**Visit note: bare frame for an eight-rotor camera aircraft**

The customer distributes to film crews and survey pilots. They fit their own motors, batteries and electronics, and want a frame kit that takes what they already own. Expected sales are 1,500 a year.

**Flight**
- 5 kg camera payload, 11 kg take-off mass, 25 N from each rotor at full throttle.
- 15 or 16 inch propellers, with at least 30 mm between neighbouring tips.
- A motor may rise no more than 3 mm at full thrust.
- Bare frame no heavier than 2.0 kg. It must fit a 1.4 m circle and stand no more than 450 mm high, for the crews' vans.

**Equipment to fit**
- Motors up to 56 mm across, M3 holes 16 x 19 mm, 25 mm or on a 27 mm triangle; three leads each, 3.5 mm thick.
- Flight controller: M3 holes on a 45 mm square.
- Strapped battery: 2 kg, up to 160 x 60 mm. Power electronics need a bay 25 mm high.
- Gimbal hangers: M3 holes 34 and 50 mm to each side of centre, 114 mm fore and aft. They drop 40 mm; the camera needs 260 mm below them.
- Gimbals sweep circles of 300 to 500 mm. The owner must be able to suit the ground support to them.

**Use**
- Outdoors, on damp grass and uneven ground, up to a 10 degree slope.
- Level landings at 3 g, at any setting.
- Motors changed in the field with hand keys, without disturbing their alignment.
- The pilot must see which way it points.

**Cost:** 120 euros factory cost per kit, tooling spread over three years.

**Our means:** a general light-engineering firm with moulding, die casting, machining, sheet metal, printing and routing, and outside suppliers for extrusions, composites, finishing and standard hardware.

The designer's answer:

**What the numbers ask for**

Eight rotors give 200 N against a take-off weight of 108 N, a ratio of 1.85. Two cases size the frame: 25 N upward at every motor, and a level landing at 3 g, or 324 N through the feet.

Sixteen-inch propellers are 406 mm across. With 30 mm between tips, neighbouring motors must stand 436 mm apart, which needs a radius of 570 mm. I take 580 mm: the motors are 444 mm apart and the tips 37 mm.

**Fixed arms, between two plates**

Folding arms would pack smaller, but the fixed frame measures 1,250 mm across its motor mounts and already fits the van. Eight hinges and latches would add mass, cost and play in the most heavily bent places.

The first hub idea is a single plate with the arms on top. At the tube roots, 45 mm from the centre, each arm has about 37 mm of plate width. There the rotor's moment is up to 25 N x 535 mm = 13.4 N m. A 2 mm sheet of that width has a section modulus of 25 mm³, so it would see about 540 MPa. Two 2 mm plates with 29 mm between them turn the same moment into a push and a pull of about 430 N. I estimate 30 MPa in flight, still to be tested.

**The arm tube**

I buy roll-wrapped carbon tube, 25 mm outside, 23 mm inside and 495 mm long. Its free length from the outer clamp to the motor is 462 mm. With 70 GPa and a second moment of 5,440 mm⁴, the motor rises 2.2 mm at 25 N. A 20 x 18 mm tube has half that second moment and would rise 4.3 mm. The bore also carries the motor leads.

**Holding tubes by friction**

A cross bolt would need a hole in a 1 mm wall where the tube is bent most. Split clamps need none. Each arm has three, at radii of 49, 71 and 114 mm. The inner ring is about as far in as it will go: neighbouring clamps there are 0.9 mm apart.

The halves stop 1.6 mm short of each other, so the screws press on the tube. At 400 N a screw and a friction of 0.2, one clamp holds 2 x 400 x 2 x 0.2 = 320 N. An arm holds 960 N, or 12 N m in twist, when newly tightened; how much of that the plastic's creep leaves is still to be tested.

One moulded half serves everywhere, 48 in the hub and 12 on the legs. Milled at even one euro each, 60 halves would take half the cost target. At 90,000 a year a mould is the clear choice. They are PA6-GF30.

**What the cost target does to the plates**

Carbon laminate would be the stiffest sheet for its weight. The flat plates need about 0.17 m², and at a rough 250 euros per square metre that is some 40 euros, a third of the target. Phenolic laminate costs about a tenth of that and bears roughly 130 MPa. I use it for the battery, equipment and motor plates. The two centre plates are carbon, at about 30 euros: a 3 g landing at the widest leg setting puts an estimated 190 MPa in them, where phenolic would fail. Half their layers lie at 45 degrees, since the arms leave in eight directions, and the sheet then bears roughly 300 MPa. All the plates are 2 mm thick, drilled and routed. Internal corners are at least 1.5 mm in radius, for the cutter.

**Three legs that slide**

Four legs would give a wider base, but they rock on uneven ground and add about 140 g. Three always touch. They hang from the front arm and the two at 135 degrees to it, each on two clamps turned sideways. With four screws slack, a leg slides along its arm from 147 to 476 mm radius. The normal setting is 315 mm.

The feet then stand at 434 mm, and the front one carries 41% of the weight: 45 N at rest, 134 N at 3 g. With the front leg fully in and the others fully out, it carries 61%, or 199 N. Phenolic legs would fail. Buckling follows stiffness, and 2.5 mm laminate at about 8 GPa would give way near 44 N. I use 2.5 mm 6061-T6, laser-cut into a truss, bent and anodised. A pair of plates should buckle at about 390 N, to be tested; in 1.9 mm sheet it would be about 170 N.

The plates close from 29 mm apart at the clamps to 10 mm at the foot. Two bends of 2.7 degrees keep both ends flat, so clamps, spacer and screw heads seat square. A turned spacer joins the plates. An EVA foam foot is stretched over an aluminium bush, so its screw tightens on metal.

**A motor mount that levels and opens**

A closed sleeve would need glue or a cross bolt. I split it into a body and a cap, 0.8 mm apart, pinched on the tube by four M2.5 screws. At 200 N each they hold 320 N, or 4 N m. The builder turns the mount level before tightening.

Both pieces are moulded in PBT-GF30, which takes up little water, so damp hardly changes the grip. Brass inserts go in from below, so each screw draws its insert deeper. The body is a tray under the motor plate. Windows 7 mm wide in its floor pass the 5.5 mm heads of the motor screws, so the motor comes off while the mount stays clamped.

**Leads, battery and heading**

Three 3.5 mm leads bundle to 7.5 mm. They run through the tube and an 8 mm throat into the tray, then up through slots in the motor plate. Their plugs are soldered on there, since a plug will not pass the throat beside the other leads, and are strapped beside the mount's sleeve, clear of the rotor. The slots are 6 mm wide, so the plate lifts off over 3.5 mm round plugs, which are about 5.5 mm thick with their insulation; 4 mm slots would pass only the leads. At the hub the tubes open into a space 90 mm across.

The battery plate stands on six 35 mm posts, which leaves 32 mm above the clamp screw heads for power electronics. The equipment plate hangs on four 12 mm posts under the hub, with 24 mm beneath its screw heads before the hangers end.

Red mounts mark the fore-and-aft line. Red bands on the front arm and yellow ones on its neighbours tell front from back.

**Order of assembly and service**

1. Fix the long posts to the upper plate, push its 48 clamp screws through, tape their heads down and turn it over.
2. Lay on clamp halves, tubes and the other halves, then the lower plate with its short posts. Tighten the lock nuts.
3. Add the equipment and battery plates.
4. Build each leg on the bench, push it over its tube's end, set it plumb and tighten.
5. Close each mount on the bench, push it on up to its shoulder, level it and tighten.
6. Wrap on the bands.

To change an arm, take off its mount and any leg, slacken six hub screws and draw out the tube.

**Check against the brief**

- Payload 5 kg, 25 N a rotor: to be tested. Flight stresses are estimated at 30 MPa in the centre plates and 60 to 90 MPa at the motor plates' inner screws.
- Tip gap: met, 37 mm against 30, with 16 inch propellers.
- Motor rise: to be tested. The tube gives 2.2 mm; clamps and mount add to it.
- Size: met, 1,250 mm across against 1,400 and 400 mm high against 450.
- Mass: to be tested. I specify 1,860 g, the sum by piece. The leg braces called for below must fit in the 140 g left under 2.0 kg, so the first frame must be weighed.
- Holes: met. The motor plate takes 16 x 19, 25 and 27 mm patterns, the equipment plate 45 mm, the hub's ears 34 and 50 mm at 114 mm.
- Motor size and battery: met. A 56 mm motor clears the sleeve by 2 mm; a 160 x 60 mm battery lies on a 220 x 63 mm plate.
- Leads: not shown. Their slots lie under a 56 mm motor's turning bell. The room beneath it has to be worked out for each motor, or the slots moved outward.
- Electronics bay: met, 32 mm against 25.
- Camera height: met, 288 mm below the hangers against 260.
- Gimbal sweep: met. The normal setting clears a 577 mm circle against 500, and the legs slide both ways.
- Slope: met. With the legs fully in, the base reaches 101 mm from the centre; with the centre of mass taken at the arms' height, 345 mm, the frame tips at about 16 degrees against 10.
- Landing at 3 g: to be tested. The carbon centre plates see an estimated 190 MPa at the widest setting, against roughly 300, and 120 MPa at the normal one. The most that unequal settings put on one leg is 199 N, against the 390 N or so at which it should buckle. At the widest setting the front tube takes 64 N m at its outer clamp, or 147 MPa; its maker must state its strength, and crushing of its wall there must be worked out.
- Motor change: met. The screws come out from below while the mount stays clamped, and the plugs part beside the sleeve, so the tube's leads stay in place.
- Heading, damp and outdoor use: to be tested; the PA6 clamps take up some water.
- Cost: not costed. Phenolic for the smaller plates, one shared clamp moulding and standard hardware serve it; the carbon centre plates take about a quarter of the target, and the eight bought tubes, the 2.5 mm legs and their braces add to that. Every piece, with tooling spread over 4,500 kits, must be costed before release.

Other weak spots: a side load of 23 N at a foot turns the leg on its tube, so a drifting landing could tip the aircraft with its rotors turning. Safety in such a landing is missed. Before release each leg must be braced against this to the two arms beside it, by braces that follow it to every setting; from leg to leg they would cross the larger gimbals' circles. Their lengths, joints and clamps have still to be worked out for every leg setting from 147 to 476 mm, and the model doesn't have them yet. The webs between the motor plate's centre hole and two slots are only 0.9 mm; their stress needs working out, and a thicker plate if phenolic won't bear it. The front leg stands in a camera's view straight ahead. Legs on the back arm and the front arm's two neighbours would clear it; this is still to be settled with the customer. At both ends of the front leg's travel its clamps close over a heading band, where their grip is still to be tested.

design.py (build123d, millimetres) builds the pieces and their assembly, and ends with product, the parts list, where each made piece names the folder of its shop programs. Its other words: bodies: what moves as one, the first standing still; joins: how the copies of a body hold; joints: a tree, each at 0 in the pose drawn; holds_by: the pair that keeps a setting, or hand, or load; stops: copies that meet at the end of a range; order: each copy with the way it comes from, and how far; show: about six seconds of the product at work; in_place: wound, tied or threaded where it sits; carries: the load of its use; yearly: how many are made in a year; spec: the ratings, loads, sizes and flows of such a product; tools: tool points with their payload.

FILE: design.py
"""Eight-rotor carbon camera frame with fixed arms and three truss legs, as the bare kit is sold."""
import math

from build123d import *


# Frame. Arms count anticlockwise from the front one; along an arm x points outward, y across and z up.
ARMS = 8
ARM_STEP = 360 / ARMS
FRONT = -90
ARM_Z = 345  # the tubes' axes over the floor
MOTOR_R = 580
RED_ARMS = (0, 4)
BLACK_ARMS = (1, 2, 3, 5, 6, 7)
LEG_ARMS = (0, 3, 5)
SHEET = 2  # all laminate plates
CORNER_R = 1.5  # least corner of a routed plate
DRAFT = 1

# Screws. ISO 4762 cap screws: thread, head diameter, key. Nylon-insert lock nuts: thread, across flats, hexagon height, height.
M3, M2_5, M2 = (3, 5.5, 2.5), (2.5, 4.5, 2), (2, 3.8, 1.5)
M3_NUT, M2_NUT = (3, 5.5, 2.4, 4), (2, 4, 1.6, 2.8)
BUTTON_D, BUTTON_H, BUTTON_KEY = 5.7, 1.65, 2  # ISO 7380 M3
FLUSH_D, FLUSH_L = 6.72, 6  # ISO 10642 M3, under the battery
WASHER_D, WASHER_T = 6, 0.5  # captive on the M2.5 screws that bear on plastic
INSERT_D, INSERT_L = 3.5, 5  # brass heat-set insert M2.5
M3_HOLE, M2_5_HOLE, M2_HOLE = 3.2, 2.7, 2.2
M3_PITCH, M2_5_PITCH, M2_PITCH = 0.5, 0.45, 0.4
CLAMP_SCREW_L = 40  # in hub and legs alike, at least 2 mm through its lock nut
MOUNT_SCREW_L = 14
FOOT_SCREW_L, BUTTON_L, SPACER_SCREW_L = 20, 5, 6

# Arm tube and its heading bands
TUBE_D, TUBE_L = 25, 495
TUBE_BORE = 23
TUBE_ROOT = 45  # radius of its inner end
BAND_L, BAND_T = 55, 0.04

# Tube clamp, in halves
CLAMP_H = 14.5  # from the tube's axis to the plate
CLAMP_T = 8
CLAMP_SPAN = 31  # between its two screws
CLAMP_GAP = 1.6  # left between the halves, so that they press on the tube
CLAMP_HOLE = 3.5
CLAMP_CORE_Y, CLAMP_CORE, CLAMP_WALL = 10, (4, 4), 1.5  # coring: its place, its size and the wall it leaves under the tube
LEAD_IN = 0.5
CLAMP_RINGS = (TUBE_ROOT + CLAMP_T / 2, 71, 114)

# Centre plates
HUB_W, HUB_L = 240, 250
HUB_FACE = CLAMP_H + SHEET  # a clamped plate's outer face, from the tube's axis
HUB_FLAT = 24  # half of the straight edge over an arm
HUB_EAR = (22, 27, 57, 61)  # an ear fore and aft: x of its root, its two corners and its root
HUB_CORNER_R = 3
HUB_WINDOW = [(76, 0), (79, 12), (93, 20), (100, 20), (101, 12), (99, 0)]  # between two arms, one side
ROOT_WINDOW = [(55, 3), (66, 9)]  # over an arm
RIM_WINDOW = [(88, 3), (100, 6), (107, 3)]
WINDOW_R = 3
UPPER_EYE = 64
LOWER_EYE = 30
HANGER_XS, HANGER_Y, HANGER_DROP = (34, 50), 114, 40  # two M3 holes in each ear for a gimbal's hangers, which reach past the equipment plate
HANGER_HOLES = [(i * x, j * HANGER_Y) for x in HANGER_XS for i in (1, -1) for j in (1, -1)]

# Battery plate and its posts
DECK_L, DECK_W = 220, 63
DECK_CORNER = 8
DECK_NOTCH, DECK_WAIST, DECK_SCALLOP = 8, 14, 4  # half of the notch in each end and each side, and their depth
DECK_SLOT_W = 12
DECK_SLOT_PAIRS, DECK_SLOT_Y, DECK_SLOT_L = (28, 54, 88), 14, 19
DECK_BAR_X, DECK_BAR_L = 71, 34
POST_AF, LONG_POST_L, SHORT_POST_L = 7, 35, 12
POST_TAP, POST_DRILL = 6, 9  # depths in the long post
POST_CHAMFER = 0.3
END_POSTS, MID_POSTS = (103, 15), 41
RIM_POSTS, INNER_POSTS = [(i * END_POSTS[0], j * END_POSTS[1]) for i in (1, -1) for j in (1, -1)], [(MID_POSTS, 0), (-MID_POSTS, 0)]
LONG_POSTS = RIM_POSTS + INNER_POSTS

# Equipment plate, under the hub
GEAR_W, GEAR_CORNER = 73, 4
GEAR_POSTS, GEAR_HOLES = 56, 45  # squares of its posts, and of a flight controller's screws
GEAR_EYE, GEAR_SLOT_R, GEAR_SLOT = 20, 27, (24, 5)
SHORT_POSTS = [(i * GEAR_POSTS / 2, j * GEAR_POSTS / 2) for i in (1, -1) for j in (1, -1)]

# Motor mount: x from the motor's axis, z from the tube's axis
WALL = 2
PINCH = 0.4  # body and cap each stop this short of the tube's axis
SLEEVE_MOUTH, SLEEVE_SHOULDER, SLEEVE_END = -77, -36, -30
SLEEVE_W, SLEEVE_END_W, SLEEVE_TOP_W = 29, 18, 17
SLEEVE_SIDE_H, SLEEVE_H = 8, 15.5
SLEEVE_BROW = -38
MOUTH_CHAMFER = (4, 2)
MOUTH_R = TUBE_D / 2 + LEAD_IN
TUBE_STOP = TUBE_ROOT + TUBE_L - MOTOR_R
THROAT_D = 8  # where the leads leave the sleeve
RELIEFS, RELIEF_X, RELIEF_L, SADDLE_RIB = 5, -58, 5.5, 1.2  # coring between the ribs that grip the tube
BODY_RELIEF_W, CAP_RELIEF_W = 24, 20  # the cap keeps a thicker wall over its ears
EAR_X, HORN_X, EAR_Y, EAR_R = -69, -38.5, 17.5, 4.1
EAR_FLANKS = ((SLEEVE_MOUTH, SLEEVE_W / 2), (-58, SLEEVE_W / 2))  # where the ears run out into the sleeve's wall
HORN_FLANKS = ((-50, SLEEVE_W / 2), (SLEEVE_END, SLEEVE_END_W / 2))
PEG, PEG_D, PEG_L, PEG_HOLE = (-63.8, 15.3), 2, 2.4, 2.2  # two pegs set the cap on the body
PEG_HOLE_L = PEG_L + 0.2  # deeper than a peg is long, so that the pegs never hold the cap off the tube
PEGS = [(PEG[0], side * PEG[1]) for side in (1, -1)]
NOSE_SCREW = (27, 19.5)
MOUNT_SCREWS = [(x, side * y) for x, y in ((EAR_X, EAR_Y), (HORN_X, EAR_Y), NOSE_SCREW) for side in (1, -1)]
MOUNT_HOLE, INSERT_HOLE_L, INSERT_BOSS = 2.8, INSERT_L + 1, 7.2
TRAY_TOP, TRAY_LIP, TRAY_BOTTOM = 4.5, -4.5, -8.5
MOTOR_FACE = TRAY_TOP + SHEET
NOSE_SEAT, NOSE_BORE = -5, 5  # the nose's inserts lie sunk in the belly's slope
INSERT_SEATS = [(TRAY_BOTTOM, MOUNT_SCREWS[:4]), (NOSE_SEAT, MOUNT_SCREWS[4:])]
EAR_TOP = MOTOR_FACE - WASHER_T  # the cap's ears at the mouth: all six heads lie level
TRAY_HIP, TRAY_CHEEK, TRAY_TIP = (-22, 25), (34, 24), (45, 12.5)
RIM_START, RIM_FALL = -34, 0.4  # the rim falls toward the sleeve, so that the plate's horns press on the cap
NOSE_X, NOSE_H, NOSE_BROW, NOSE_TOP_Y = 30.5, 10, (37.5, 11), 15
NOSE_FOOT = 0.6  # where its facets begin
CORNER_BOSS = 4.5
VENT_XS, VENT_Y, VENT = (-15, -8, 16), 10.5, (4.5, 9)  # in the tray's floor
ACCESS_W = 7  # windows in that floor, through which the motor's M3 screws and their key pass
TIE_HOLE_X, TIE_HOLE_D = -26, 6

# Motor plate
PLATE_PLAY = 0.3
HORN_R = 3.4
MOTOR_EYE = 11  # the opening that a 5010 outrunner needs under its turning shaft end
MOTOR_CROSS, MOTOR_WIDE, MOTOR_TRIANGLE = (16, 19), 25, 27  # the standard M3 spacings of outrunner motors
TRIANGLE_R = MOTOR_TRIANGLE / math.sqrt(3)
TRIANGLE_X, TRIANGLE_Y = TRIANGLE_R / 2, MOTOR_TRIANGLE / 2
MOTOR_SLOTS = [(angle, spacing / 2, TRIANGLE_R if angle == 180 else MOTOR_WIDE / 2)  # the longest takes the triangle's third screw
               for angle, spacing in zip((0, 90, 180, 270), MOTOR_CROSS * 2)]
FRONT_SLOT_X, FRONT_SLOT = 19.5, (17, 6)
LEAD_SLOT, LEAD_SLOT_W = ((-22, 9.5), (-14, 14)), 6  # passes the leads' 3.5 mm round plugs, insulated

# Leg: x outward from the middle of its two clamps, y up from the tube's axis
LEG_R = 315
LEG_H, LEG_W = 345, 150
LEG_CLAMPS = 44
LEG_EAR_R = 4.5
LEG_EDGE, LEG_TOP = LEG_CLAMPS / 2 + LEG_EAR_R, CLAMP_SPAN / 2 + LEG_EAR_R
LEG_SADDLE = 4
TOE_R = 10
TOE = (LEG_W - LEG_EDGE - TOE_R, LEG_TOP - LEG_H + TOE_R)
INNER_KNEE, OUTER_KNEE = -86, -78
CHORD, WEB = 7, 6
LEG_EYE, LEG_SLOT_W = (30, 20), 5
BRACE_TOP = -24
CROSS_BRACE = (-124, -176)  # its upper edge on the inner and the outer chord
CROSS_BRACE_H = 14
SPACER_Y, SPACER_RUNG = -258, 13
LAST_WINDOW_END = -302
LUG, LUG_H = (-168, -196), 1.5
SPACER_D, SPACER_L = 6, 10
LEG_SHEET, LEG_BEND_R, LEG_BENDS = 2.5, 6, (-36, -240)

# Sponge foot: x and y from the toe's screw
FOOT_D, FOOT_T = 35, 15
FOOT_CENTRE = (5, FOOT_D / 2 - ARM_Z - TOE[1])
FOOT_TOP_R = 13
FOOT_WEB = SPACER_L + 1  # between the plates, which squeeze it down to the bush
FOOT_EDGE_R = 3
BUSH_D = 16  # spreads the leg's load over the sponge, and is what the foot's screw tightens on
FOOT_BORE = BUSH_D - 0.5  # stretched over the bush


def mirrored(side):
    """The corners of an outline that is symmetric about x, from those on its +y side."""
    return [*side, *[(x, -y) for x, y in reversed(side) if y]]


def outline(corners, radius=0, inset=0, z=0):
    with BuildSketch(Plane.XY.offset(z)) as plan:
        Polygon(*corners, align=None)
        if inset:
            offset(amount=-inset, kind=Kind.INTERSECTION)
        if radius:
            fillet(plan.vertices(), radius)
    return plan.sketch


def draft_over(height):
    return abs(height) * math.tan(math.radians(DRAFT))


def facet(a, b, c, inset=0):
    """The plane through three corners, its normal away from the mount's axis."""
    a, b, c = Vector(a), Vector(b), Vector(c)
    normal = (b - a).cross(c - a).normalized()
    normal *= math.copysign(1, normal.Z)
    return Plane(a - normal * inset, z_dir=normal)


# ---------------------------------------------------------------- hub


def hub_sketch():
    """What the two centre plates share: outline, windows and the clamps' holes."""
    apothem, diagonal = HUB_W / 2, HUB_W / math.sqrt(2)
    corner = Vector(apothem, -HUB_FLAT).rotate(Axis.Z, ARM_STEP)
    quarter = [(apothem, HUB_FLAT), (corner.X, corner.Y), (HUB_EAR[3], diagonal - HUB_EAR[3]),
               (HUB_EAR[2], HUB_L / 2), (HUB_EAR[1], HUB_L / 2), (HUB_EAR[0], apothem)]
    with BuildSketch() as plan:
        add(outline(mirrored([*quarter, *[(-x, y) for x, y in reversed(quarter)]]), HUB_CORNER_R))
        with PolarLocations(0, ARMS, ARM_STEP / 2):
            add(outline(mirrored(HUB_WINDOW), WINDOW_R), mode=Mode.SUBTRACT)
        with PolarLocations(0, ARMS):
            add(outline(mirrored(ROOT_WINDOW), CORNER_R), mode=Mode.SUBTRACT)
            add(outline(mirrored(RIM_WINDOW), CORNER_R), mode=Mode.SUBTRACT)
            with Locations([(r, side * CLAMP_SPAN / 2) for r in CLAMP_RINGS for side in (1, -1)]):
                Circle(M3_HOLE / 2, mode=Mode.SUBTRACT)
    return plan.sketch


def make_upper_plate():
    with BuildPart() as plate:
        extrude(hub_sketch(), amount=SHEET)
        Hole(UPPER_EYE / 2)
        with Locations(LONG_POSTS):
            Hole(M3_HOLE / 2)
    return plate.part


def make_lower_plate():
    with BuildPart() as plate:
        extrude(hub_sketch(), amount=SHEET)
        Hole(LOWER_EYE / 2)
        with Locations(SHORT_POSTS + HANGER_HOLES):
            Hole(M3_HOLE / 2)
    return plate.part


def make_battery_plate():
    x, y = DECK_L / 2, DECK_W / 2
    quarter = [(x - DECK_SCALLOP, DECK_NOTCH - DECK_SCALLOP), (x, DECK_NOTCH), (x, y - DECK_CORNER), (x - DECK_CORNER, y),
               (DECK_WAIST + DECK_SCALLOP, y), (DECK_WAIST, y - DECK_SCALLOP)]
    with BuildPart() as plate:
        with BuildSketch():
            add(outline(mirrored([*quarter, *[(-u, v) for u, v in reversed(quarter)]]), HUB_CORNER_R))
            with Locations([(i * u, j * DECK_SLOT_Y) for u in DECK_SLOT_PAIRS for i in (1, -1) for j in (1, -1)]):
                SlotOverall(DECK_SLOT_L, DECK_SLOT_W, rotation=90, mode=Mode.SUBTRACT)  # the battery's strap passes here
            with GridLocations(2 * DECK_BAR_X, 0, 2, 1):
                SlotOverall(DECK_BAR_L, DECK_SLOT_W, rotation=90, mode=Mode.SUBTRACT)
        extrude(amount=SHEET)
        with Locations(RIM_POSTS):
            Hole(M3_HOLE / 2)
        with Locations([(x, y, SHEET) for x, y in INNER_POSTS]):
            CounterSinkHole(M3_HOLE / 2, FLUSH_D / 2, counter_sink_angle=90)  # the battery lies flat over these two
    return plate.part


def make_equipment_plate():
    with BuildPart() as plate:
        with BuildSketch() as plan:
            Rectangle(GEAR_W, GEAR_W)
            fillet(plan.vertices(), GEAR_CORNER)
            with PolarLocations(GEAR_SLOT_R, 4):
                SlotOverall(*GEAR_SLOT, rotation=90, mode=Mode.SUBTRACT)
        extrude(amount=SHEET)
        Hole(GEAR_EYE / 2)
        with Locations(SHORT_POSTS):
            Hole(M3_HOLE / 2)
        with GridLocations(GEAR_HOLES, GEAR_HOLES, 2, 2):
            Hole(M3_HOLE / 2)
    return plate.part


def hexagon_bar(across_flats, height, end_d):
    """A length of hexagon bar whose corners are turned off at 30 degrees, down to end_d."""
    corner = across_flats / math.sqrt(3)
    drop = (corner + LEAD_IN - end_d / 2) * math.tan(math.radians(30))
    with BuildPart() as bar:
        with BuildSketch():
            RegularPolygon(corner, 6)
        extrude(amount=height)
        with BuildSketch(Plane.XZ):
            Polygon((0, 0), (end_d / 2, 0), (corner + LEAD_IN, drop), (corner + LEAD_IN, height - drop), (end_d / 2, height), (0, height), align=None)
        revolve(axis=Axis.Z, mode=Mode.INTERSECT)
    return bar.part


POST_FACE_D = POST_AF - 2 * POST_CHAMFER


def make_long_post():
    tap_r, drill_r = M3[0] / 2, (M3[0] - M3_PITCH) / 2
    point = drill_r / math.tan(math.radians(59))
    with BuildPart() as post:
        add(hexagon_bar(POST_AF, LONG_POST_L, POST_FACE_D))
        with BuildSketch(Plane.XZ):
            Polygon((0, 0), (tap_r + POST_CHAMFER, 0), (tap_r, POST_CHAMFER), (tap_r, POST_TAP), (drill_r, POST_TAP),
                    (drill_r, POST_DRILL), (0, POST_DRILL + point), align=None)
            mirror(about=Plane.XZ.offset(-LONG_POST_L / 2))
        revolve(axis=Axis.Z, mode=Mode.SUBTRACT)  # M3 in each end
    return post.part


def make_short_post():
    with BuildPart() as post:
        add(hexagon_bar(POST_AF, SHORT_POST_L, POST_FACE_D))
        Hole(M3[0] / 2)  # M3 through
        chamfer([e for e in post.edges().filter_by(GeomType.CIRCLE) if e.radius < POST_AF / 4], POST_CHAMFER)
    return post.part


def make_arm_tube():
    with BuildPart() as tube:
        with BuildSketch(Plane.YZ):
            Circle(TUBE_D / 2)
            Circle(TUBE_BORE / 2, mode=Mode.SUBTRACT)
        extrude(amount=TUBE_L)
    return tube.part


def make_band():
    with BuildPart() as band:
        with BuildSketch(Plane.YZ):
            Circle(TUBE_D / 2 + BAND_T)
            Circle(TUBE_D / 2, mode=Mode.SUBTRACT)
        extrude(amount=BAND_L)
    return band.part


def clamp_pins():
    """The coring and the screw holes of a clamp half, all drafted from its foot."""
    height = CLAMP_H - CLAMP_GAP / 2
    with BuildPart() as pins:
        with BuildSketch(Plane.XY.offset(-CLAMP_H)):
            with GridLocations(0, 2 * CLAMP_CORE_Y, 1, 2):
                Rectangle(*CLAMP_CORE)
        extrude(amount=height, taper=DRAFT)
        Cylinder(TUBE_D / 2 + CLAMP_WALL, CLAMP_T, rotation=(0, 90, 0), mode=Mode.SUBTRACT)
        with BuildSketch(Plane.XY.offset(-CLAMP_H)):
            with GridLocations(0, CLAMP_SPAN, 1, 2):
                Circle(CLAMP_HOLE / 2 + draft_over(height) / 2)
        extrude(amount=height, taper=DRAFT / 2)
    return pins.part


def make_clamp_half():
    """The tube's axis is x; the half lies under it, its foot on a plate."""
    r, t = TUBE_D / 2, CLAMP_T / 2
    with BuildPart() as half:
        with BuildSketch(Plane.XY.offset(-CLAMP_H)):
            SlotCenterToCenter(CLAMP_SPAN, CLAMP_T, rotation=90)
        extrude(amount=CLAMP_H - CLAMP_GAP / 2, taper=DRAFT / 2)
        with BuildSketch():
            Polygon((-t, 0), (t, 0), (t, r + LEAD_IN / 2), (t - LEAD_IN, r), (LEAD_IN - t, r), (-t, r + LEAD_IN / 2), align=None)
        revolve(axis=Axis.X, mode=Mode.SUBTRACT)  # seat for a 25 mm tube
        add(clamp_pins(), mode=Mode.SUBTRACT)
    return half.part


# ---------------------------------------------------------------- motor mount

SLEEVE_PLAN = mirrored([(SLEEVE_END, SLEEVE_END_W / 2), (SLEEVE_SHOULDER, SLEEVE_W / 2), (SLEEVE_MOUTH, SLEEVE_W / 2)])
TRAY_PLAN = mirrored([TRAY_TIP, TRAY_CHEEK, TRAY_HIP, (HORN_X, EAR_Y)])
BELLY_PLAN = mirrored([(NOSE_X + WALL, TRAY_CHEEK[1] - LEAD_IN), (TRAY_HIP[0], TRAY_HIP[1] - LEAD_IN), (HORN_X, EAR_Y - LEAD_IN)])


def sleeve_bevel(side, inset=0):
    y = side * SLEEVE_W / 2
    return facet((SLEEVE_MOUTH, y, SLEEVE_SIDE_H), (SLEEVE_END, y, SLEEVE_SIDE_H), (SLEEVE_BROW, side * SLEEVE_TOP_W / 2, SLEEVE_H), inset)


def ear_pair(x, back, front):
    """Two opposite ears at x. Their flanks run out into the sleeve's wall at back and front, and gusset them."""
    def touch(root, way):
        out = Vector(root) - Vector(x, EAR_Y)
        return Vector(x, EAR_Y) + out.normalized().rotate(Axis.Z, way * math.degrees(math.acos(EAR_R / out.length))) * EAR_R

    rear, fore = touch(back, -1), touch(front, 1)
    with BuildSketch(Plane.XY.offset(PINCH)) as plan:
        Polygon(*mirrored([front, (fore.X, fore.Y), (rear.X, rear.Y), back]), align=None)
        with Locations((x, EAR_Y), (x, -EAR_Y)):
            Circle(EAR_R)
    return plan.sketch


def sleeve_half(ear_height):
    """The upper half of the eight-sided sleeve with its four ears, still solid."""
    y, top_y, end_y = SLEEVE_W / 2, SLEEVE_TOP_W / 2, SLEEVE_END_W / 2
    mouth_z, mouth_x = SLEEVE_H - MOUTH_CHAMFER[1], SLEEVE_MOUTH + MOUTH_CHAMFER[0]
    planes = [facet((SLEEVE_END, 0, MOTOR_FACE), (SLEEVE_END, end_y, MOTOR_FACE), (SLEEVE_BROW, 0, SLEEVE_H)),
              facet((SLEEVE_MOUTH, 0, mouth_z), (SLEEVE_MOUTH, y, mouth_z), (mouth_x, 0, SLEEVE_H))]
    for s in (1, -1):
        planes += [sleeve_bevel(s), facet((SLEEVE_END, s * end_y, MOTOR_FACE), (SLEEVE_SHOULDER, s * y, MOTOR_FACE), (SLEEVE_BROW - WALL, s * top_y, SLEEVE_H)),
                   facet((mouth_x, s * y, SLEEVE_SIDE_H), (mouth_x, s * top_y, SLEEVE_H), (SLEEVE_MOUTH, s * (top_y - LEAD_IN), mouth_z))]
    with BuildPart() as half:
        extrude(outline(SLEEVE_PLAN, z=PINCH), amount=SLEEVE_H - PINCH, taper=DRAFT)
        for plane in planes:
            split(bisect_by=plane, keep=Keep.BOTTOM)
        extrude(ear_pair(EAR_X, *EAR_FLANKS), amount=ear_height - PINCH, taper=DRAFT)
        extrude(ear_pair(HORN_X, *HORN_FLANKS), amount=TRAY_TOP - PINCH, taper=DRAFT)
    return half.part


def tube_seat(relief_w):
    """The sleeve's inside: lead-in, ribbed seat for a 25 mm tube, the tube's stop, and the throat for the motor's leads."""
    r = TUBE_D / 2
    with BuildPart() as coring:
        with BuildSketch():
            with Locations((RELIEF_X, 0)), GridLocations(RELIEF_L + SADDLE_RIB, 0, RELIEFS, 1):
                Rectangle(RELIEF_L, relief_w)
        extrude(amount=SLEEVE_H - WALL, taper=DRAFT / 2)
        for side in (1, -1):
            split(bisect_by=sleeve_bevel(side, WALL), keep=Keep.BOTTOM)
        mirror(about=Plane.XY)
    with BuildPart() as seat:
        with BuildSketch():
            Polygon((SLEEVE_MOUTH, 0), (SLEEVE_END, 0), (SLEEVE_END, THROAT_D / 2), (SLEEVE_BROW + LEAD_IN, TUBE_BORE / 2),
                    (TUBE_STOP, TUBE_BORE / 2), (TUBE_STOP, r), (SLEEVE_MOUTH + 2 * LEAD_IN, r), (SLEEVE_MOUTH, MOUTH_R), align=None)
        revolve(axis=Axis.X)
        add(coring.part)
    return seat.part


def cap_holes():
    with BuildPart() as holes:
        with BuildSketch(Plane.XY.offset(PINCH)):
            with Locations(MOUNT_SCREWS[:4]):
                Circle(MOUNT_HOLE / 2 + draft_over(MOTOR_FACE) / 2)
        extrude(amount=EAR_TOP - PINCH, taper=DRAFT / 2)
    return holes.part


def make_mount_cap():
    with BuildPart() as cap:
        add(sleeve_half(EAR_TOP))
        add(tube_seat(CAP_RELIEF_W), mode=Mode.SUBTRACT)
        add(cap_holes(), mode=Mode.SUBTRACT)
        with Locations([(x, y, PINCH) for x, y in PEGS]):
            Cylinder(PEG_D / 2, PEG_L, align=(Align.CENTER, Align.CENTER, Align.MAX))
        chamfer(cap.edges().group_by(Axis.Z)[0], POST_CHAMFER)
    return cap.part


def nose_facets(inset=0):
    foot = NOSE_FOOT
    planes = [facet((*TRAY_TIP, foot), (TRAY_TIP[0], 0, foot), (*NOSE_BROW, NOSE_H), inset)]
    for s in (1, -1):
        cheek, tip, brow = [(x, s * y) for x, y in (TRAY_CHEEK, TRAY_TIP, NOSE_BROW)]
        planes += [facet((*cheek, foot), (*tip, foot), (*brow, NOSE_H), inset),
                   facet((*cheek, TRAY_TOP), (0, cheek[1], TRAY_TOP), (0, s * NOSE_TOP_Y, NOSE_H), inset)]
    return planes


def tray_hollow():
    """The room for the motor's leads and screw heads, with the floor's vents, a window under every motor screw and a hole for a cable tie."""
    floor, knee = TRAY_BOTTOM + WALL, TRAY_LIP + WALL / 2
    x, y = NOSE_SCREW
    with BuildPart() as room:
        loft([outline(BELLY_PLAN, inset=WALL + knee - floor, z=floor), outline(BELLY_PLAN, inset=WALL + draft_over(TRAY_TOP - knee), z=knee),
              outline(BELLY_PLAN, inset=WALL, z=TRAY_TOP)], ruled=True)
        split(bisect_by=Plane((RIM_START, 0, floor), z_dir=(1, 0, draft_over(1))))
        with BuildSketch(Plane.XY.offset(floor)):
            with GridLocations(0, 2 * (y + CORNER_BOSS), 1, 2), Locations((x + CORNER_BOSS, 0)):
                RectangleRounded(4 * CORNER_BOSS, 4 * CORNER_BOSS, CORNER_BOSS)  # leaves the nose screws' bosses
        extrude(amount=TRAY_TOP - floor, taper=DRAFT, mode=Mode.SUBTRACT)
        with BuildSketch(Plane.XY.offset(TRAY_TOP)):
            with Locations((HORN_X, 0)):
                Rectangle(SLEEVE_END - HORN_X, BODY_RELIEF_W, align=(Align.MIN, Align.CENTER))  # cores the wall between the horns' inserts
        extrude(amount=floor - TRAY_TOP, taper=DRAFT)
        with BuildSketch(Plane.XY.offset(floor)):
            with Locations([(u, s * VENT_Y) for u in VENT_XS for s in (1, -1)]):
                RectangleRounded(*VENT, CORNER_R)
            for angle, near, far in MOTOR_SLOTS[::2]:
                with PolarLocations((near + far) / 2, 1, angle):
                    SlotCenterToCenter(far - near, ACCESS_W)
            near = MOTOR_CROSS[1] / 2
            with Locations((TRIANGLE_X / 2, 0)), GridLocations(0, near + TRIANGLE_Y, 1, 2):
                RectangleRounded(TRIANGLE_X + ACCESS_W, TRIANGLE_Y - near + ACCESS_W, ACCESS_W / 2)
            with Locations((TIE_HOLE_X, 0)):
                Circle(TIE_HOLE_D / 2)
        extrude(amount=-WALL, taper=3 * DRAFT)
    return room.part


def underside_pockets():
    """The coring of the nose, and the screw holes with their inserts' seats."""
    x, (cheek_x, cheek_y), (tip_x, tip_y) = NOSE_X + WALL, TRAY_CHEEK, TRAY_TIP
    with BuildPart() as nose:
        extrude(outline(mirrored([(tip_x - WALL, tip_y - WALL / 2), (cheek_x, cheek_y - 1.5 * WALL), (x, cheek_y - 1.5 * WALL)]), z=TRAY_LIP),
                amount=NOSE_H - WALL - TRAY_LIP, taper=DRAFT)
        for plane in nose_facets(WALL):
            split(bisect_by=plane, keep=Keep.BOTTOM)
    with BuildPart() as pockets:
        add(nose.part)
        with BuildSketch(Plane.XY.offset(TRAY_BOTTOM)):
            with Locations(MOUNT_SCREWS[4:]):
                Circle(NOSE_BORE / 2)
        extrude(amount=NOSE_SEAT - TRAY_BOTTOM, taper=DRAFT)
        for seat, screws in INSERT_SEATS:
            with BuildSketch(Plane.XY.offset(seat)):
                with Locations(screws):
                    Circle(INSERT_D / 2)
            extrude(amount=INSERT_HOLE_L)
            rest = TRAY_TOP - seat - INSERT_HOLE_L
            with BuildSketch(Plane.XY.offset(TRAY_TOP - rest)):
                with Locations(screws):
                    Circle(MOUNT_HOLE / 2 + draft_over(rest) / 2)
            extrude(amount=rest, taper=DRAFT / 2)
    return pockets.part


def peg_holes():
    with BuildPart() as holes:
        with BuildSketch(Plane.XY.offset(-PINCH)):
            with Locations(PEGS):
                Circle(PEG_HOLE / 2)
        extrude(amount=-PEG_HOLE_L, taper=DRAFT / 2)
    return holes.part


def make_mount_body():
    with BuildPart() as nose:
        extrude(outline(TRAY_PLAN, z=-PINCH), amount=NOSE_H + PINCH, taper=DRAFT)
        split(bisect_by=Plane((NOSE_X, 0, TRAY_TOP), z_dir=(1, 0, -draft_over(1))))
        for plane in nose_facets():
            split(bisect_by=plane, keep=Keep.BOTTOM)
    with BuildPart() as rim:
        extrude(outline(TRAY_PLAN, z=-PINCH), amount=TRAY_TOP + PINCH, taper=DRAFT)
        split(bisect_by=Plane((RIM_START + LEAD_IN, 0, -PINCH), z_dir=(1, 0, -draft_over(1))))
        split(bisect_by=facet((*TRAY_HIP, TRAY_TOP), (TRAY_HIP[0], 0, TRAY_TOP), (RIM_START, 0, TRAY_TOP - RIM_FALL)), keep=Keep.BOTTOM)
        for plane in nose_facets():
            split(bisect_by=plane, keep=Keep.BOTTOM)
    with BuildPart() as body:
        add(sleeve_half(TRAY_TOP).mirror(Plane.XY))
        extrude(outline(TRAY_PLAN, z=-PINCH), amount=TRAY_LIP + PINCH, taper=DRAFT)
        loft([outline(BELLY_PLAN, z=TRAY_LIP), outline(BELLY_PLAN, inset=TRAY_LIP - TRAY_BOTTOM, z=TRAY_BOTTOM)], ruled=True)
        with BuildSketch(Plane.XY.offset(TRAY_LIP)):
            with Locations((EAR_X, 0), (HORN_X, 0)):
                SlotCenterToCenter(2 * EAR_Y, INSERT_BOSS, rotation=90)
        extrude(amount=TRAY_BOTTOM - TRAY_LIP, taper=DRAFT)
        add([rim.part, nose.part])
        add(tray_hollow(), mode=Mode.SUBTRACT)
        add(tube_seat(BODY_RELIEF_W), mode=Mode.SUBTRACT)
        add(underside_pockets(), mode=Mode.SUBTRACT)
        add(peg_holes(), mode=Mode.SUBTRACT)
    return body.part


def make_motor_plate():
    front, horn_x, horn_y = NOSE_X - PLATE_PLAY, HORN_X - HORN_R, SLEEVE_W / 2 + PLATE_PLAY
    side = [(front, TRAY_CHEEK[1]), TRAY_HIP, (horn_x, EAR_Y + HORN_R - 1), (horn_x, horn_y),
            (SLEEVE_SHOULDER + PLATE_PLAY, horn_y), (SLEEVE_END + PLATE_PLAY, SLEEVE_END_W / 2 + PLATE_PLAY)]
    with BuildPart() as plate:
        with BuildSketch():
            add(outline(mirrored(side), WALL))
            for angle, near, far in MOTOR_SLOTS:
                with PolarLocations((near + far) / 2, 1, angle):
                    SlotCenterToCenter(far - near, M3_HOLE, mode=Mode.SUBTRACT)
            with Locations((FRONT_SLOT_X, 0)):
                SlotOverall(*FRONT_SLOT, rotation=90, mode=Mode.SUBTRACT)
            for s in (1, -1):
                a, b = [Vector(x, s * y) for x, y in LEAD_SLOT]
                SlotCenterPoint((a + b) / 2, b, LEAD_SLOT_W, mode=Mode.SUBTRACT)
        extrude(amount=SHEET)
        Hole(MOTOR_EYE / 2)
        with Locations((TRIANGLE_X, TRIANGLE_Y), (TRIANGLE_X, -TRIANGLE_Y)):
            Hole(M3_HOLE / 2)
        with Locations(MOUNT_SCREWS[2:]):
            Hole(M2_5_HOLE / 2)
    return plate.part


# ---------------------------------------------------------------- legs


def shin_slope(side):
    """The angle from plumb of the inner (-1) or outer (1) edge, which runs from its knee to a tangent on the toe."""
    dx, dy = TOE[0] - side * LEG_EDGE, (OUTER_KNEE if side > 0 else INNER_KNEE) - TOE[1]
    return math.atan2(dx, dy) + side * math.asin(TOE_R / math.hypot(dx, dy))


def on_chord(side, y, inset=CHORD):
    """The point at height y that lies inset inside the inner (-1) or outer (1) edge of the shin."""
    slope, knee = shin_slope(side), OUTER_KNEE if side > 0 else INNER_KNEE
    return side * LEG_EDGE + (knee - y) * math.tan(slope) - side * inset / math.cos(slope), y


def on_toe(side):
    return TOE[0] + side * TOE_R * math.cos(shin_slope(side)), TOE[1] + side * TOE_R * math.sin(shin_slope(side))


def shin_edge(side):
    top, bottom = LUG
    return [(side * LEG_EDGE, OUTER_KNEE if side > 0 else INNER_KNEE), on_chord(side, top + WEB, 0), on_chord(side, top, -LUG_H),
            on_chord(side, bottom, -LUG_H), on_chord(side, bottom - WEB, 0), on_toe(side)]


SPACER = ((on_chord(1, SPACER_Y)[0] + on_chord(-1, SPACER_Y)[0]) / 2, SPACER_Y)
LEG_SCREWS = [(i * LEG_CLAMPS / 2, j * CLAMP_SPAN / 2) for j in (1, -1) for i in (1, -1)]


def leg_windows():
    x, rung = LEG_EDGE - CHORD, SPACER_RUNG / 2
    return [[(-x, BRACE_TOP - WEB / 2), (x - WEB, OUTER_KNEE - WEB / 2), (-x, OUTER_KNEE + WEB / 2)],
            [(WEB - x + CORNER_R, BRACE_TOP), (x, OUTER_KNEE + WEB / 2), (x, BRACE_TOP)],
            [on_chord(-1, INNER_KNEE + WEB / 2), on_chord(1, INNER_KNEE - WEB / 2), on_chord(1, CROSS_BRACE[1]), on_chord(-1, CROSS_BRACE[0])],
            [on_chord(-1, CROSS_BRACE[0] - 2 * CROSS_BRACE_H), on_chord(1, CROSS_BRACE[1] - CROSS_BRACE_H), on_chord(1, SPACER_Y + rung), on_chord(-1, SPACER_Y + rung)],
            [on_chord(-1, SPACER_Y - rung), on_chord(1, SPACER_Y - rung), on_chord(1, LAST_WINDOW_END), on_chord(-1, LAST_WINDOW_END)]]


def leg_sketch():
    ear_x, ear_y = LEG_SCREWS[0]
    saddle = ear_x - LEG_EAR_R / 2
    with BuildSketch() as plan:
        with BuildLine():
            Polyline((LEG_EDGE, ear_y), *shin_edge(1))
            ThreePointArc(on_toe(1), (TOE[0], TOE[1] - TOE_R), on_toe(-1))
            Polyline(*reversed(shin_edge(-1)), (-LEG_EDGE, ear_y))
            RadiusArc((-LEG_EDGE, ear_y), (-ear_x, LEG_TOP), LEG_EAR_R)
            Polyline((-ear_x, LEG_TOP), (-saddle, LEG_TOP))
            ThreePointArc((-saddle, LEG_TOP), (0, LEG_TOP - LEG_SADDLE), (saddle, LEG_TOP))
            Polyline((saddle, LEG_TOP), (ear_x, LEG_TOP))
            RadiusArc((ear_x, LEG_TOP), (LEG_EDGE, ear_y), LEG_EAR_R)
        make_face()
        RectangleRounded(*LEG_EYE, WINDOW_R, mode=Mode.SUBTRACT)
        with Locations((0, -ear_y)):
            SlotOverall(LEG_EYE[0], LEG_SLOT_W, mode=Mode.SUBTRACT)
        for corners in leg_windows():
            add(outline(corners, CORNER_R), mode=Mode.SUBTRACT)
        for places, hole in ((LEG_SCREWS, CLAMP_HOLE), ([SPACER], M3_HOLE), ([TOE], M2_HOLE)):
            with Locations(places):
                Circle(hole / 2, mode=Mode.SUBTRACT)
    return plan.sketch


def make_right_leg_plate():
    """z runs from the leg's middle plane. The head lies flat on the clamps, the shin on spacer and bush."""
    head, shin = CLAMP_H + LEG_SHEET / 2, (SPACER_L + LEG_SHEET) / 2
    with BuildPart() as plate:
        with BuildSketch(Plane.YZ):
            with BuildLine():
                FilletPolyline((2 * LEG_TOP, head), (LEG_BENDS[0], head), (LEG_BENDS[1], shin), (-LEG_H, shin), radius=LEG_BEND_R + LEG_SHEET / 2)
            trace(line_width=LEG_SHEET)
        extrude(amount=LEG_W, both=True)
        extrude(leg_sketch(), amount=2 * head, both=True, mode=Mode.INTERSECT)
    return plate.part


def make_left_leg_plate():
    with BuildPart() as plate:
        add(make_right_leg_plate())
        mirror(about=Plane.XY, mode=Mode.REPLACE)
    return plate.part


def make_leg_spacer():
    with BuildPart() as spacer:
        Cylinder(SPACER_D / 2, SPACER_L, align=(Align.CENTER, Align.CENTER, Align.MIN))
        Hole(M3[0] / 2)  # M3 through
        chamfer(spacer.edges().filter_by(GeomType.CIRCLE), POST_CHAMFER)
    return spacer.part


def make_foot_bush():
    with BuildPart() as bush:
        Cylinder(BUSH_D / 2, SPACER_L, align=(Align.CENTER, Align.CENTER, Align.MIN))
        Hole(M2_HOLE / 2)
        chamfer(bush.edges().filter_by(GeomType.CIRCLE), POST_CHAMFER)
    return bush.part


def make_foot():
    """A sponge pad round the bush, with a bed on each side in which a leg plate's toe stands."""
    shin = math.degrees(shin_slope(1) + shin_slope(-1)) / 2
    sole = Vector(FOOT_CENTRE)
    down, flank = sole.normalized(), math.degrees(math.acos((FOOT_TOP_R - FOOT_D / 2) / sole.length))
    left, right = down.rotate(Axis.Z, -flank), down.rotate(Axis.Z, flank)
    with BuildPart() as foot:
        with BuildSketch():
            with BuildLine():
                ThreePointArc(right * FOOT_TOP_R, -down * FOOT_TOP_R, left * FOOT_TOP_R)
                Line(left * FOOT_TOP_R, sole + left * FOOT_D / 2)
                ThreePointArc(sole + left * FOOT_D / 2, sole + down * FOOT_D / 2, sole + right * FOOT_D / 2)
                Line(sole + right * FOOT_D / 2, right * FOOT_TOP_R)
            make_face()
        extrude(amount=FOOT_T / 2, taper=2 * DRAFT)
        fillet(foot.edges().group_by(Axis.Z)[-1], FOOT_EDGE_R)
        with BuildSketch(Plane.XY.offset(FOOT_WEB / 2)):
            Circle(TOE_R)
            Rectangle(FOOT_D, FOOT_D, rotation=shin, align=(Align.CENTER, Align.MIN))
        extrude(amount=FOOT_T, mode=Mode.SUBTRACT)
        mirror(about=Plane.XY)
        Hole(FOOT_BORE / 2)
    return foot.part


# ---------------------------------------------------------------- standard parts


def make_cap_screw(size, length):
    d, head, key = size
    with BuildPart() as screw:
        Cylinder(head / 2, d, align=(Align.CENTER, Align.CENTER, Align.MIN))
        Cylinder(d / 2, length, align=(Align.CENTER, Align.CENTER, Align.MAX))
        ends = screw.edges().filter_by(GeomType.CIRCLE).sort_by(Axis.Z)
        chamfer([ends[0], ends[-1]], d / 10)
        with BuildSketch(Plane.XY.offset(d)):
            RegularPolygon(key / 2, 6, major_radius=False)
        extrude(amount=-0.55 * d, mode=Mode.SUBTRACT)
    return screw.part


def make_button_screw(length):
    r, rim, crown = M3[0] / 2, BUTTON_H / 6, BUTTON_KEY * 0.6
    with BuildPart() as screw:
        with BuildSketch(Plane.XZ):
            with BuildLine():
                Polyline((crown, BUTTON_H), (0, BUTTON_H), (0, -length), (r - POST_CHAMFER, -length), (r, POST_CHAMFER - length),
                         (r, 0), (BUTTON_D / 2, 0), (BUTTON_D / 2, rim))
                RadiusArc((BUTTON_D / 2, rim), (crown, BUTTON_H), -BUTTON_D * 0.6)
            make_face()
        revolve(axis=Axis.Z)
        with BuildSketch(Plane.XY.offset(BUTTON_H)):
            RegularPolygon(BUTTON_KEY / 2, 6, major_radius=False)
        extrude(amount=-BUTTON_KEY / 2, mode=Mode.SUBTRACT)
    return screw.part


def make_flush_screw():
    r = M3[0] / 2
    with BuildPart() as screw:
        with BuildSketch(Plane.XZ):
            Polygon((0, 0), (0, -FLUSH_L), (r - POST_CHAMFER, -FLUSH_L), (r, POST_CHAMFER - FLUSH_L), (r, r - FLUSH_D / 2), (FLUSH_D / 2, 0), align=None)
        revolve(axis=Axis.Z)
        with BuildSketch():
            RegularPolygon(BUTTON_KEY / 2, 6, major_radius=False)
        extrude(amount=-BUTTON_KEY / 2, mode=Mode.SUBTRACT)
    return screw.part


def make_ear_screw():
    """A mount screw with its captive washer, whose underside is the origin."""
    with BuildPart() as screw:
        with Locations((0, 0, WASHER_T)):
            add(make_cap_screw(M2_5, MOUNT_SCREW_L))
        Cylinder(WASHER_D / 2, WASHER_T, align=(Align.CENTER, Align.CENTER, Align.MIN))
    return screw.part


def make_insert():
    with BuildPart() as insert:
        Cylinder(INSERT_D / 2, INSERT_L, align=(Align.CENTER, Align.CENTER, Align.MAX))
        Hole(M2_5[0] / 2)
    return insert.part


def make_lock_nut(size):
    d, flats, hexagon, height = size
    with BuildPart() as nut:
        add(hexagon_bar(flats, hexagon, 0.98 * flats))
        with Locations((0, 0, hexagon)):
            Cone(0.47 * flats, 0.4 * flats, height - hexagon, align=(Align.CENTER, Align.CENTER, Align.MIN))
        Hole(d / 2)
    return nut.part

# ---------------------------------------------------------------- places

OVER = Rot(180, 0, 0)
HUB = Pos(0, 0, ARM_Z)
DECK_Z, GEAR_Z = HUB_FACE + LONG_POST_L, -HUB_FACE - SHORT_POST_L
ON_ARM = [HUB * Rot(0, 0, FRONT + k * ARM_STEP) for k in range(ARMS)]
ON_MOUNT = [arm * Pos(MOTOR_R, 0, 0) for arm in ON_ARM]
ON_LEG = [ON_ARM[k] * Pos(LEG_R, 0, 0) for k in LEG_ARMS]
ORANGE_CLAMPS = [(RED_ARMS[1], CLAMP_RINGS[0])]
BLACK_CLAMPS = [(k, r) for k in range(ARMS) for r in CLAMP_RINGS if (k, r) not in ORANGE_CLAMPS]
HUB_SCREWS = [arm * Pos(r, side * CLAMP_SPAN / 2, 0) for arm in ON_ARM for r in CLAMP_RINGS for side in (1, -1)]
OUTER_BAND_R, INNER_BAND_R = MOTOR_R + SLEEVE_MOUTH - BAND_L, HUB_W / 2
ON_TRUSS = [leg * Rot(90, 0, 0) for leg in ON_LEG]  # as a leg plate is drawn: y up, z to the right
HEAD_FACE, SHIN_FACE = CLAMP_H + LEG_SHEET, SPACER_L / 2 + LEG_SHEET  # a leg plate's outer face, from the leg's middle plane

if __name__ == "__main__":
    tube, band, clamp = make_arm_tube(), make_band(), make_clamp_half()
    body, cap, motor_plate = make_mount_body(), make_mount_cap(), make_motor_plate()
    left_plate, right_plate = make_left_leg_plate(), make_right_leg_plate()
    spacer, bush, foot = make_leg_spacer(), make_foot_bush(), make_foot()
    long_post, short_post = make_long_post(), make_short_post()
    button, spacer_screw, flush_screw = make_button_screw(BUTTON_L), make_button_screw(SPACER_SCREW_L), make_flush_screw()
    clamp_screw, mount_screw, foot_screw = make_cap_screw(M3, CLAMP_SCREW_L), make_cap_screw(M2_5, MOUNT_SCREW_L), make_cap_screw(M2, FOOT_SCREW_L)
    clamp_nut, foot_nut, ear_screw, insert = make_lock_nut(M3_NUT), make_lock_nut(M2_NUT), make_ear_screw(), make_insert()
    assembly = Compound(children=[
        HUB * Pos(0, 0, -HUB_FACE) * make_lower_plate(),  # Lower plate-1
        HUB * Pos(0, 0, CLAMP_H) * make_upper_plate(),  # Upper plate-1
        HUB * Pos(0, 0, DECK_Z) * make_battery_plate(),  # Battery plate-1
        HUB * Pos(0, 0, GEAR_Z - SHEET) * make_equipment_plate(),  # Equipment plate-1
        *[HUB * Pos(x, y, HUB_FACE) * long_post for x, y in LONG_POSTS],  # Long post
        *[HUB * Pos(x, y, GEAR_Z) * short_post for x, y in SHORT_POSTS],  # Short post
        *[HUB * Pos(x, y, CLAMP_H) * OVER * button for x, y in LONG_POSTS],  # Button screw
        *[HUB * Pos(x, y, DECK_Z + SHEET) * button for x, y in RIM_POSTS],  # Button screw
        *[HUB * Pos(x, y, DECK_Z + SHEET) * flush_screw for x, y in INNER_POSTS],  # Flush screw
        *[HUB * Pos(x, y, -CLAMP_H) * button for x, y in SHORT_POSTS],  # Button screw
        *[HUB * Pos(x, y, GEAR_Z - SHEET) * OVER * button for x, y in SHORT_POSTS],  # Button screw
        *[arm * Pos(TUBE_ROOT, 0, 0) * tube for arm in ON_ARM],  # Arm tube
        *[ON_ARM[k] * Pos(r, 0, 0) * way * clamp for way in (Pos(), OVER) for k, r in BLACK_CLAMPS],  # Clamp half
        *[ON_ARM[k] * Pos(r, 0, 0) * way * clamp for way in (Pos(), OVER) for k, r in ORANGE_CLAMPS],  # Orange clamp half
        *[place * Pos(0, 0, HUB_FACE) * clamp_screw for place in HUB_SCREWS],  # Clamp screw
        *[place * Pos(0, 0, -HUB_FACE) * OVER * clamp_nut for place in HUB_SCREWS],  # Clamp nut
        *[ON_MOUNT[k] * body for k in BLACK_ARMS],  # Mount body
        *[ON_MOUNT[k] * body for k in RED_ARMS],  # Red mount body
        *[ON_MOUNT[k] * cap for k in BLACK_ARMS],  # Mount cap
        *[ON_MOUNT[k] * cap for k in RED_ARMS],  # Red mount cap
        *[mount * Pos(0, 0, TRAY_TOP) * motor_plate for mount in ON_MOUNT],  # Motor plate
        *[mount * Pos(x, y, EAR_TOP) * ear_screw for mount in ON_MOUNT for x, y in MOUNT_SCREWS[:2]],  # Ear screw
        *[mount * Pos(x, y, MOTOR_FACE) * mount_screw for mount in ON_MOUNT for x, y in MOUNT_SCREWS[2:]],  # Mount screw
        *[mount * Pos(x, y, z) * OVER * insert for mount in ON_MOUNT for z, screws in INSERT_SEATS for x, y in screws],  # Mount insert
        *[truss * left_plate for truss in ON_TRUSS],  # Left leg plate
        *[truss * right_plate for truss in ON_TRUSS],  # Right leg plate
        *[truss * Pos(x, 0, 0) * way * clamp for truss in ON_TRUSS for way in (Pos(), OVER) for x, _ in LEG_SCREWS[:2]],  # Clamp half
        *[truss * Pos(x, y, HEAD_FACE) * clamp_screw for truss in ON_TRUSS for x, y in LEG_SCREWS],  # Clamp screw
        *[truss * Pos(x, y, -HEAD_FACE) * OVER * clamp_nut for truss in ON_TRUSS for x, y in LEG_SCREWS],  # Clamp nut
        *[truss * Pos(*SPACER, -SPACER_L / 2) * spacer for truss in ON_TRUSS],  # Leg spacer
        *[truss * Pos(*SPACER) * way * Pos(0, 0, SHIN_FACE) * spacer_screw for truss in ON_TRUSS for way in (Pos(), OVER)],  # Spacer screw
        *[truss * Pos(*TOE) * foot for truss in ON_TRUSS],  # Foot
        *[truss * Pos(*TOE, -SPACER_L / 2) * bush for truss in ON_TRUSS],  # Foot bush
        *[truss * Pos(*TOE, SHIN_FACE) * foot_screw for truss in ON_TRUSS],  # Foot screw
        *[truss * Pos(*TOE, -SHIN_FACE) * OVER * foot_nut for truss in ON_TRUSS],  # Foot nut
        *[ON_ARM[0] * Pos(r, 0, 0) * band for r in (INNER_BAND_R, OUTER_BAND_R)],  # Red band
        *[ON_ARM[k] * Pos(OUTER_BAND_R, 0, 0) * band for k in (1, -1)],  # Yellow band
    ])

# ---------------------------------------------------------------- product


def copies(piece, count, first=1):
    return [f"{piece}-{n}" for n in range(first, first + count)]


def put(names, way=None, travel=0):
    return {"put": names, "from": way, "travel": travel} if way else {"put": names}


def along(place, *way):
    """A direction of that place, in the frame's axes."""
    return [round(v, 6) for v in (place * Pos(*way)).position - place.position]


def point(place):
    return [round(v, 3) for v in place.position]


UP, DOWN = (0, 0, 1), (0, 0, -1)
LOWER_HALVES = [*copies("Clamp half", len(BLACK_CLAMPS)), "Orange clamp half-1"]
UPPER_HALVES = [*copies("Clamp half", len(BLACK_CLAMPS), len(BLACK_CLAMPS) + 1), "Orange clamp half-2"]
TUBES = copies("Arm tube", ARMS)
BODIES, CAPS = [[f"Red mount {part}-{RED_ARMS.index(k) + 1}" if k in RED_ARMS else f"Mount {part}-{BLACK_ARMS.index(k) + 1}" for k in range(ARMS)] for part in ("body", "cap")]
BANDS = {"Red band-1": TUBES[0], "Red band-2": TUBES[0], "Yellow band-1": TUBES[1], "Yellow band-2": TUBES[-1]}
LEG_NAMES = ("front leg", "right leg", "left leg")
LEGS = [{"plates": [f"Right leg plate-{n + 1}", f"Left leg plate-{n + 1}"], "halves": copies("Clamp half", 4, 2 * len(BLACK_CLAMPS) + 4 * n + 1),
         "screws": copies("Clamp screw", 4, len(HUB_SCREWS) + 4 * n + 1), "nuts": copies("Clamp nut", 4, len(HUB_SCREWS) + 4 * n + 1),
         "spacer": [f"Leg spacer-{n + 1}"], "buttons": copies("Spacer screw", 2, 2 * n + 1), "foot": [f"Foot-{n + 1}"], "bush": [f"Foot bush-{n + 1}"],
         "foot screw": [f"Foot screw-{n + 1}"], "foot nut": [f"Foot nut-{n + 1}"]} for n in range(len(LEG_ARMS))]
INSERTS = [copies("Mount insert", len(MOUNT_SCREWS), k * len(MOUNT_SCREWS) + 1) for k in range(ARMS)]
LEG_IN, LEG_OUT = HUB_W / 2 + LEG_EDGE - LEG_R, math.floor(MOTOR_R + SLEEVE_MOUTH - LEG_EDGE - LEG_R)  # against the hub and the mount; slack clamps pass over the bands
WIDE_STANCE, NARROW_STANCE = 105, -110  # for a large gimbal, and for a small one


def hub_steps():
    """The hub is stacked upside down on its own screws, which locate every clamp half and the lower plate."""
    long, rim, short = len(LONG_POSTS), len(RIM_POSTS), len(SHORT_POSTS)
    lower = [put(["Lower plate-1"]), put(copies("Short post", short), DOWN, 20), put(copies("Button screw", short, long + rim + 1), UP, 15)]
    return [put(["Upper plate-1"]), put(copies("Long post", long), UP, 20), put(copies("Button screw", long), DOWN, 15),
            put(copies("Clamp screw", len(HUB_SCREWS)), UP, 75), put(UPPER_HALVES, DOWN, 40), put(TUBES, DOWN, 40), put(LOWER_HALVES, DOWN, 25),
            {"group": "lower plate", "steps": lower}, put(["@lower plate"], DOWN, 25), put(copies("Clamp nut", len(HUB_SCREWS)), DOWN, 25),
            put(["Equipment plate-1"], DOWN, 20), put(copies("Button screw", short, long + rim + short + 1), DOWN, 15),
            put(["Battery plate-1"], UP, 20), put([*copies("Button screw", rim, long + 1), *copies("Flush screw", long - rim)], UP, 15)]


def leg_steps(name, leg, place):
    """A leg is stacked on its own screws on the bench, pushed over its tube's end with the clamps slack, set plumb and tightened."""
    left, right = along(place, 0, 1, 0), along(place, 0, -1, 0)
    truss = [put(leg["plates"][:1]), put(leg["spacer"], left, 20), put(leg["buttons"][:1], right, 15), put(leg["screws"] + leg["foot screw"], right, 45),
             put(leg["halves"][2:], left, 45), put(leg["halves"][:2], left, 30), put(leg["bush"], left, 25), put(leg["foot"], left, 25),
             put(leg["plates"][1:], left, 25), put(leg["buttons"][1:] + leg["nuts"] + leg["foot nut"], left, 15)]
    return [{"group": name, "steps": truss}, put([f"@{name}"], along(place, 1, 0, 0), TUBE_ROOT + TUBE_L - LEG_R + 2 * LEG_EDGE)]


def mount_steps(k):
    """A mount is closed on the bench, its sleeve's screws slack; it is pushed on its tube up to the shoulder, levelled and tightened."""
    name = f"mount {k + 1}"
    bench = [put([BODIES[k]]), put(INSERTS[k], DOWN, 15), put([CAPS[k]], UP, 25), put([f"Motor plate-{k + 1}"], UP, 25),
             put([*copies("Ear screw", 2, 2 * k + 1), *copies("Mount screw", 4, 4 * k + 1)], UP, 30)]
    return [{"group": name, "steps": bench}, put([f"@{name}"], along(ON_MOUNT[k], 1, 0, 0), 50)]


CARBON = {"material": "carbon fibre", "finish": "#242726 plastic"}  # laminate with half its layers at 45 degrees
PHENOLIC = {"material": "phenolic laminate", "finish": CARBON["finish"]}
LEG_ALLOY = {"material": "aluminium 6061-T6", "finish": "black anodised"}
BLACK, RED = "#222323 plastic", "#d8352b plastic"
ANODISED = {"material": "aluminium 6061-T6", "finish": "grey anodised"}
MOUNT_RESIN = "PBT-GF30"
FOOT_GRADE, FOOT_DENSITY = "firm closed-cell EVA, 50 Shore A, E 4 MPa", 0.3  # g/cm3
PAYLOAD_KG, BATTERY_KG, THRUST = 5, 2, 25  # thrust: newtons of one rotor

product = {
    "name": "Eight-rotor carbon camera frame",
    "yearly": 1500,
    "pieces": {
        "Lower plate": {"folder": "lower_plate", **CARBON},
        "Upper plate": {"folder": "upper_plate", **CARBON},
        "Battery plate": {"folder": "battery_plate", **PHENOLIC},
        "Equipment plate": {"folder": "equipment_plate", **PHENOLIC},
        "Motor plate": {"folder": "motor_plate", **PHENOLIC},
        "Left leg plate": {"folder": "left_leg_plate", **LEG_ALLOY},
        "Right leg plate": {"folder": "right_leg_plate", **LEG_ALLOY},
        "Long post": {"folder": "long_post", **ANODISED},
        "Short post": {"folder": "short_post", **ANODISED},
        "Leg spacer": {"folder": "leg_spacer", **ANODISED},
        "Foot bush": {"folder": "foot_bush", **ANODISED},
        "Clamp half": {"folder": "clamp_half", "material": "PA6-GF30", "finish": BLACK},
        "Orange clamp half": {"folder": "clamp_half", "material": "PA6-GF30", "finish": "#e08a1e plastic"},
        "Mount body": {"folder": "mount_body", "material": MOUNT_RESIN, "finish": BLACK},
        "Red mount body": {"folder": "mount_body", "material": MOUNT_RESIN, "finish": RED},
        "Mount cap": {"folder": "mount_cap", "material": MOUNT_RESIN, "finish": BLACK},
        "Red mount cap": {"folder": "mount_cap", "material": MOUNT_RESIN, "finish": RED},
        "Foot": {"folder": "foot", "material": "foam", "grade": FOOT_GRADE, "finish": "black foam"},
        "Arm tube": {"bought": f"roll-wrapped 3K carbon fibre tube {TUBE_D} x {TUBE_BORE} x {TUBE_L}, 70 GPa lengthwise, ground outside",
                     "material": "carbon fibre", "finish": CARBON["finish"], "grams": 58},
        "Clamp screw": {"bought": f"ISO4762 M3x{CLAMP_SCREW_L}", "finish": "blackened steel"},
        "Mount screw": {"bought": f"ISO4762 M2.5x{MOUNT_SCREW_L}", "finish": "blackened steel"},  # with a nylon locking patch, DIN 267-28
        "Ear screw": {"bought": f"socket cap screw M2.5x{MOUNT_SCREW_L} with captive washer (ISO 10644) and nylon locking patch",
                      "material": "bolt steel 23MnB4", "finish": "blackened steel", "grams": 0.9,
                      "threads": [{"male": True, "d": M2_5[0], "pitch": M2_5_PITCH, "from": [0, 0, 0], "to": [0, 0, WASHER_T - MOUNT_SCREW_L]}]},
        "Mount insert": {"bought": f"INSERT M2.5x{INSERT_L}"},  # pressed in hot from below, so that its screw draws it deeper
        "Foot screw": {"bought": f"ISO4762 M2x{FOOT_SCREW_L}", "finish": "blackened steel"},
        "Button screw": {"bought": f"ISO7380 M3x{BUTTON_L}", "finish": "blackened steel"},  # set with thread locker
        "Spacer screw": {"bought": f"ISO7380 M3x{SPACER_SCREW_L}", "finish": "blackened steel"},  # set with thread locker
        "Flush screw": {"bought": f"ISO10642 M3x{FLUSH_L}", "finish": "blackened steel"},  # set with thread locker
        "Clamp nut": {"bought": "ISO10511 M3"},
        "Foot nut": {"bought": f"nylon-insert lock nut M2, DIN 985 pattern, {M2_NUT[3]} high", "material": "mild steel S235", "finish": "zinc steel", "grams": 0.2,
                     "threads": [{"male": False, "d": M2[0], "pitch": M2_PITCH, "from": [0, 0, 0], "to": [0, 0, M2_NUT[3]]}]},
        "Red band": {"bought": f"self-adhesive PVC tape, {BAND_L} wide, red", "material": "PVC", "finish": RED, "grams": 0.3},
        "Yellow band": {"bought": f"self-adhesive PVC tape, {BAND_L} wide, yellow", "material": "PVC", "finish": "#efe030 plastic", "grams": 0.3},
    },
    "bodies": {"frame": ["Lower plate-1"], **{name: [copy for kind in leg.values() for copy in kind] for name, leg in zip(LEG_NAMES, LEGS)}},
    # Friction alone holds the tubes. Clamp screws pull 400 N each: an arm slips in the hub at 960 N or 12 N m, a leg at 640 N or 8 N m.
    "joins": [*[[band, tube, "glue"] for band, tube in BANDS.items()],
              *[[insert, body, "press"] for inserts, body in zip(INSERTS, BODIES) for insert in inserts]],
    # The kit has no motors, boards or wires. Its only settings are the legs: with four screws slack, each slides along its arm.
    # A slack leg also turns about its tube, and is set plumb before it is tightened
    "joints": [{"name": name, "type": "slide", "on": "frame", "moves": name, "at": point(place), "axis": along(place, 1, 0, 0),
                "range": [LEG_IN, LEG_OUT], "holds_by": [leg["halves"][0], TUBES[k]]}
               for name, leg, place, k in zip(LEG_NAMES, LEGS, ON_LEG, LEG_ARMS)],
    "stops": [{"joint": name, "at": end, "between": [leg["plates"][0], stop]}
              for name, leg, k in zip(LEG_NAMES, LEGS, LEG_ARMS) for end, stop in ((LEG_IN, "Lower plate-1"), (LEG_OUT, BODIES[k]))],
    "show": [{"move": dict.fromkeys(LEG_NAMES, stance), "seconds": 2} for stance in (WIDE_STANCE, NARROW_STANCE, 0)],
    "order": [*hub_steps(), *[step for leg in zip(LEG_NAMES, LEGS, ON_LEG) for step in leg_steps(*leg)],
              *[step for k in range(ARMS) for step in mount_steps(k)], {"put": list(BANDS), "in_place": "wound"}],
    # The buyer's gimbal hangs here, on four hangers that are bolted through the lower plate's ears
    "tools": [{"on": "Lower plate-1", "at": [0, 0, ARM_Z - HUB_FACE - HANGER_DROP], "payload_kg": PAYLOAD_KG}],
    "carries": [{"on": [plate], "newtons": round(kg * 9.81)} for plate, kg in (("Lower plate-1", PAYLOAD_KG), ("Battery plate-1", BATTERY_KG))],
    "spec": {"size": [1250, 1250, 400], "grams": 1860,
             "mates": [["Motor plate-1", f"PCD {MOTOR_WIDE}"], ["Equipment plate-1", f"holes {GEAR_HOLES}"]],
             "loads": [{"on": "Motor plate-1", "newtons": THRUST, "way": UP, "at": point(ON_MOUNT[0] * Pos(0, 0, MOTOR_FACE))}]},
}
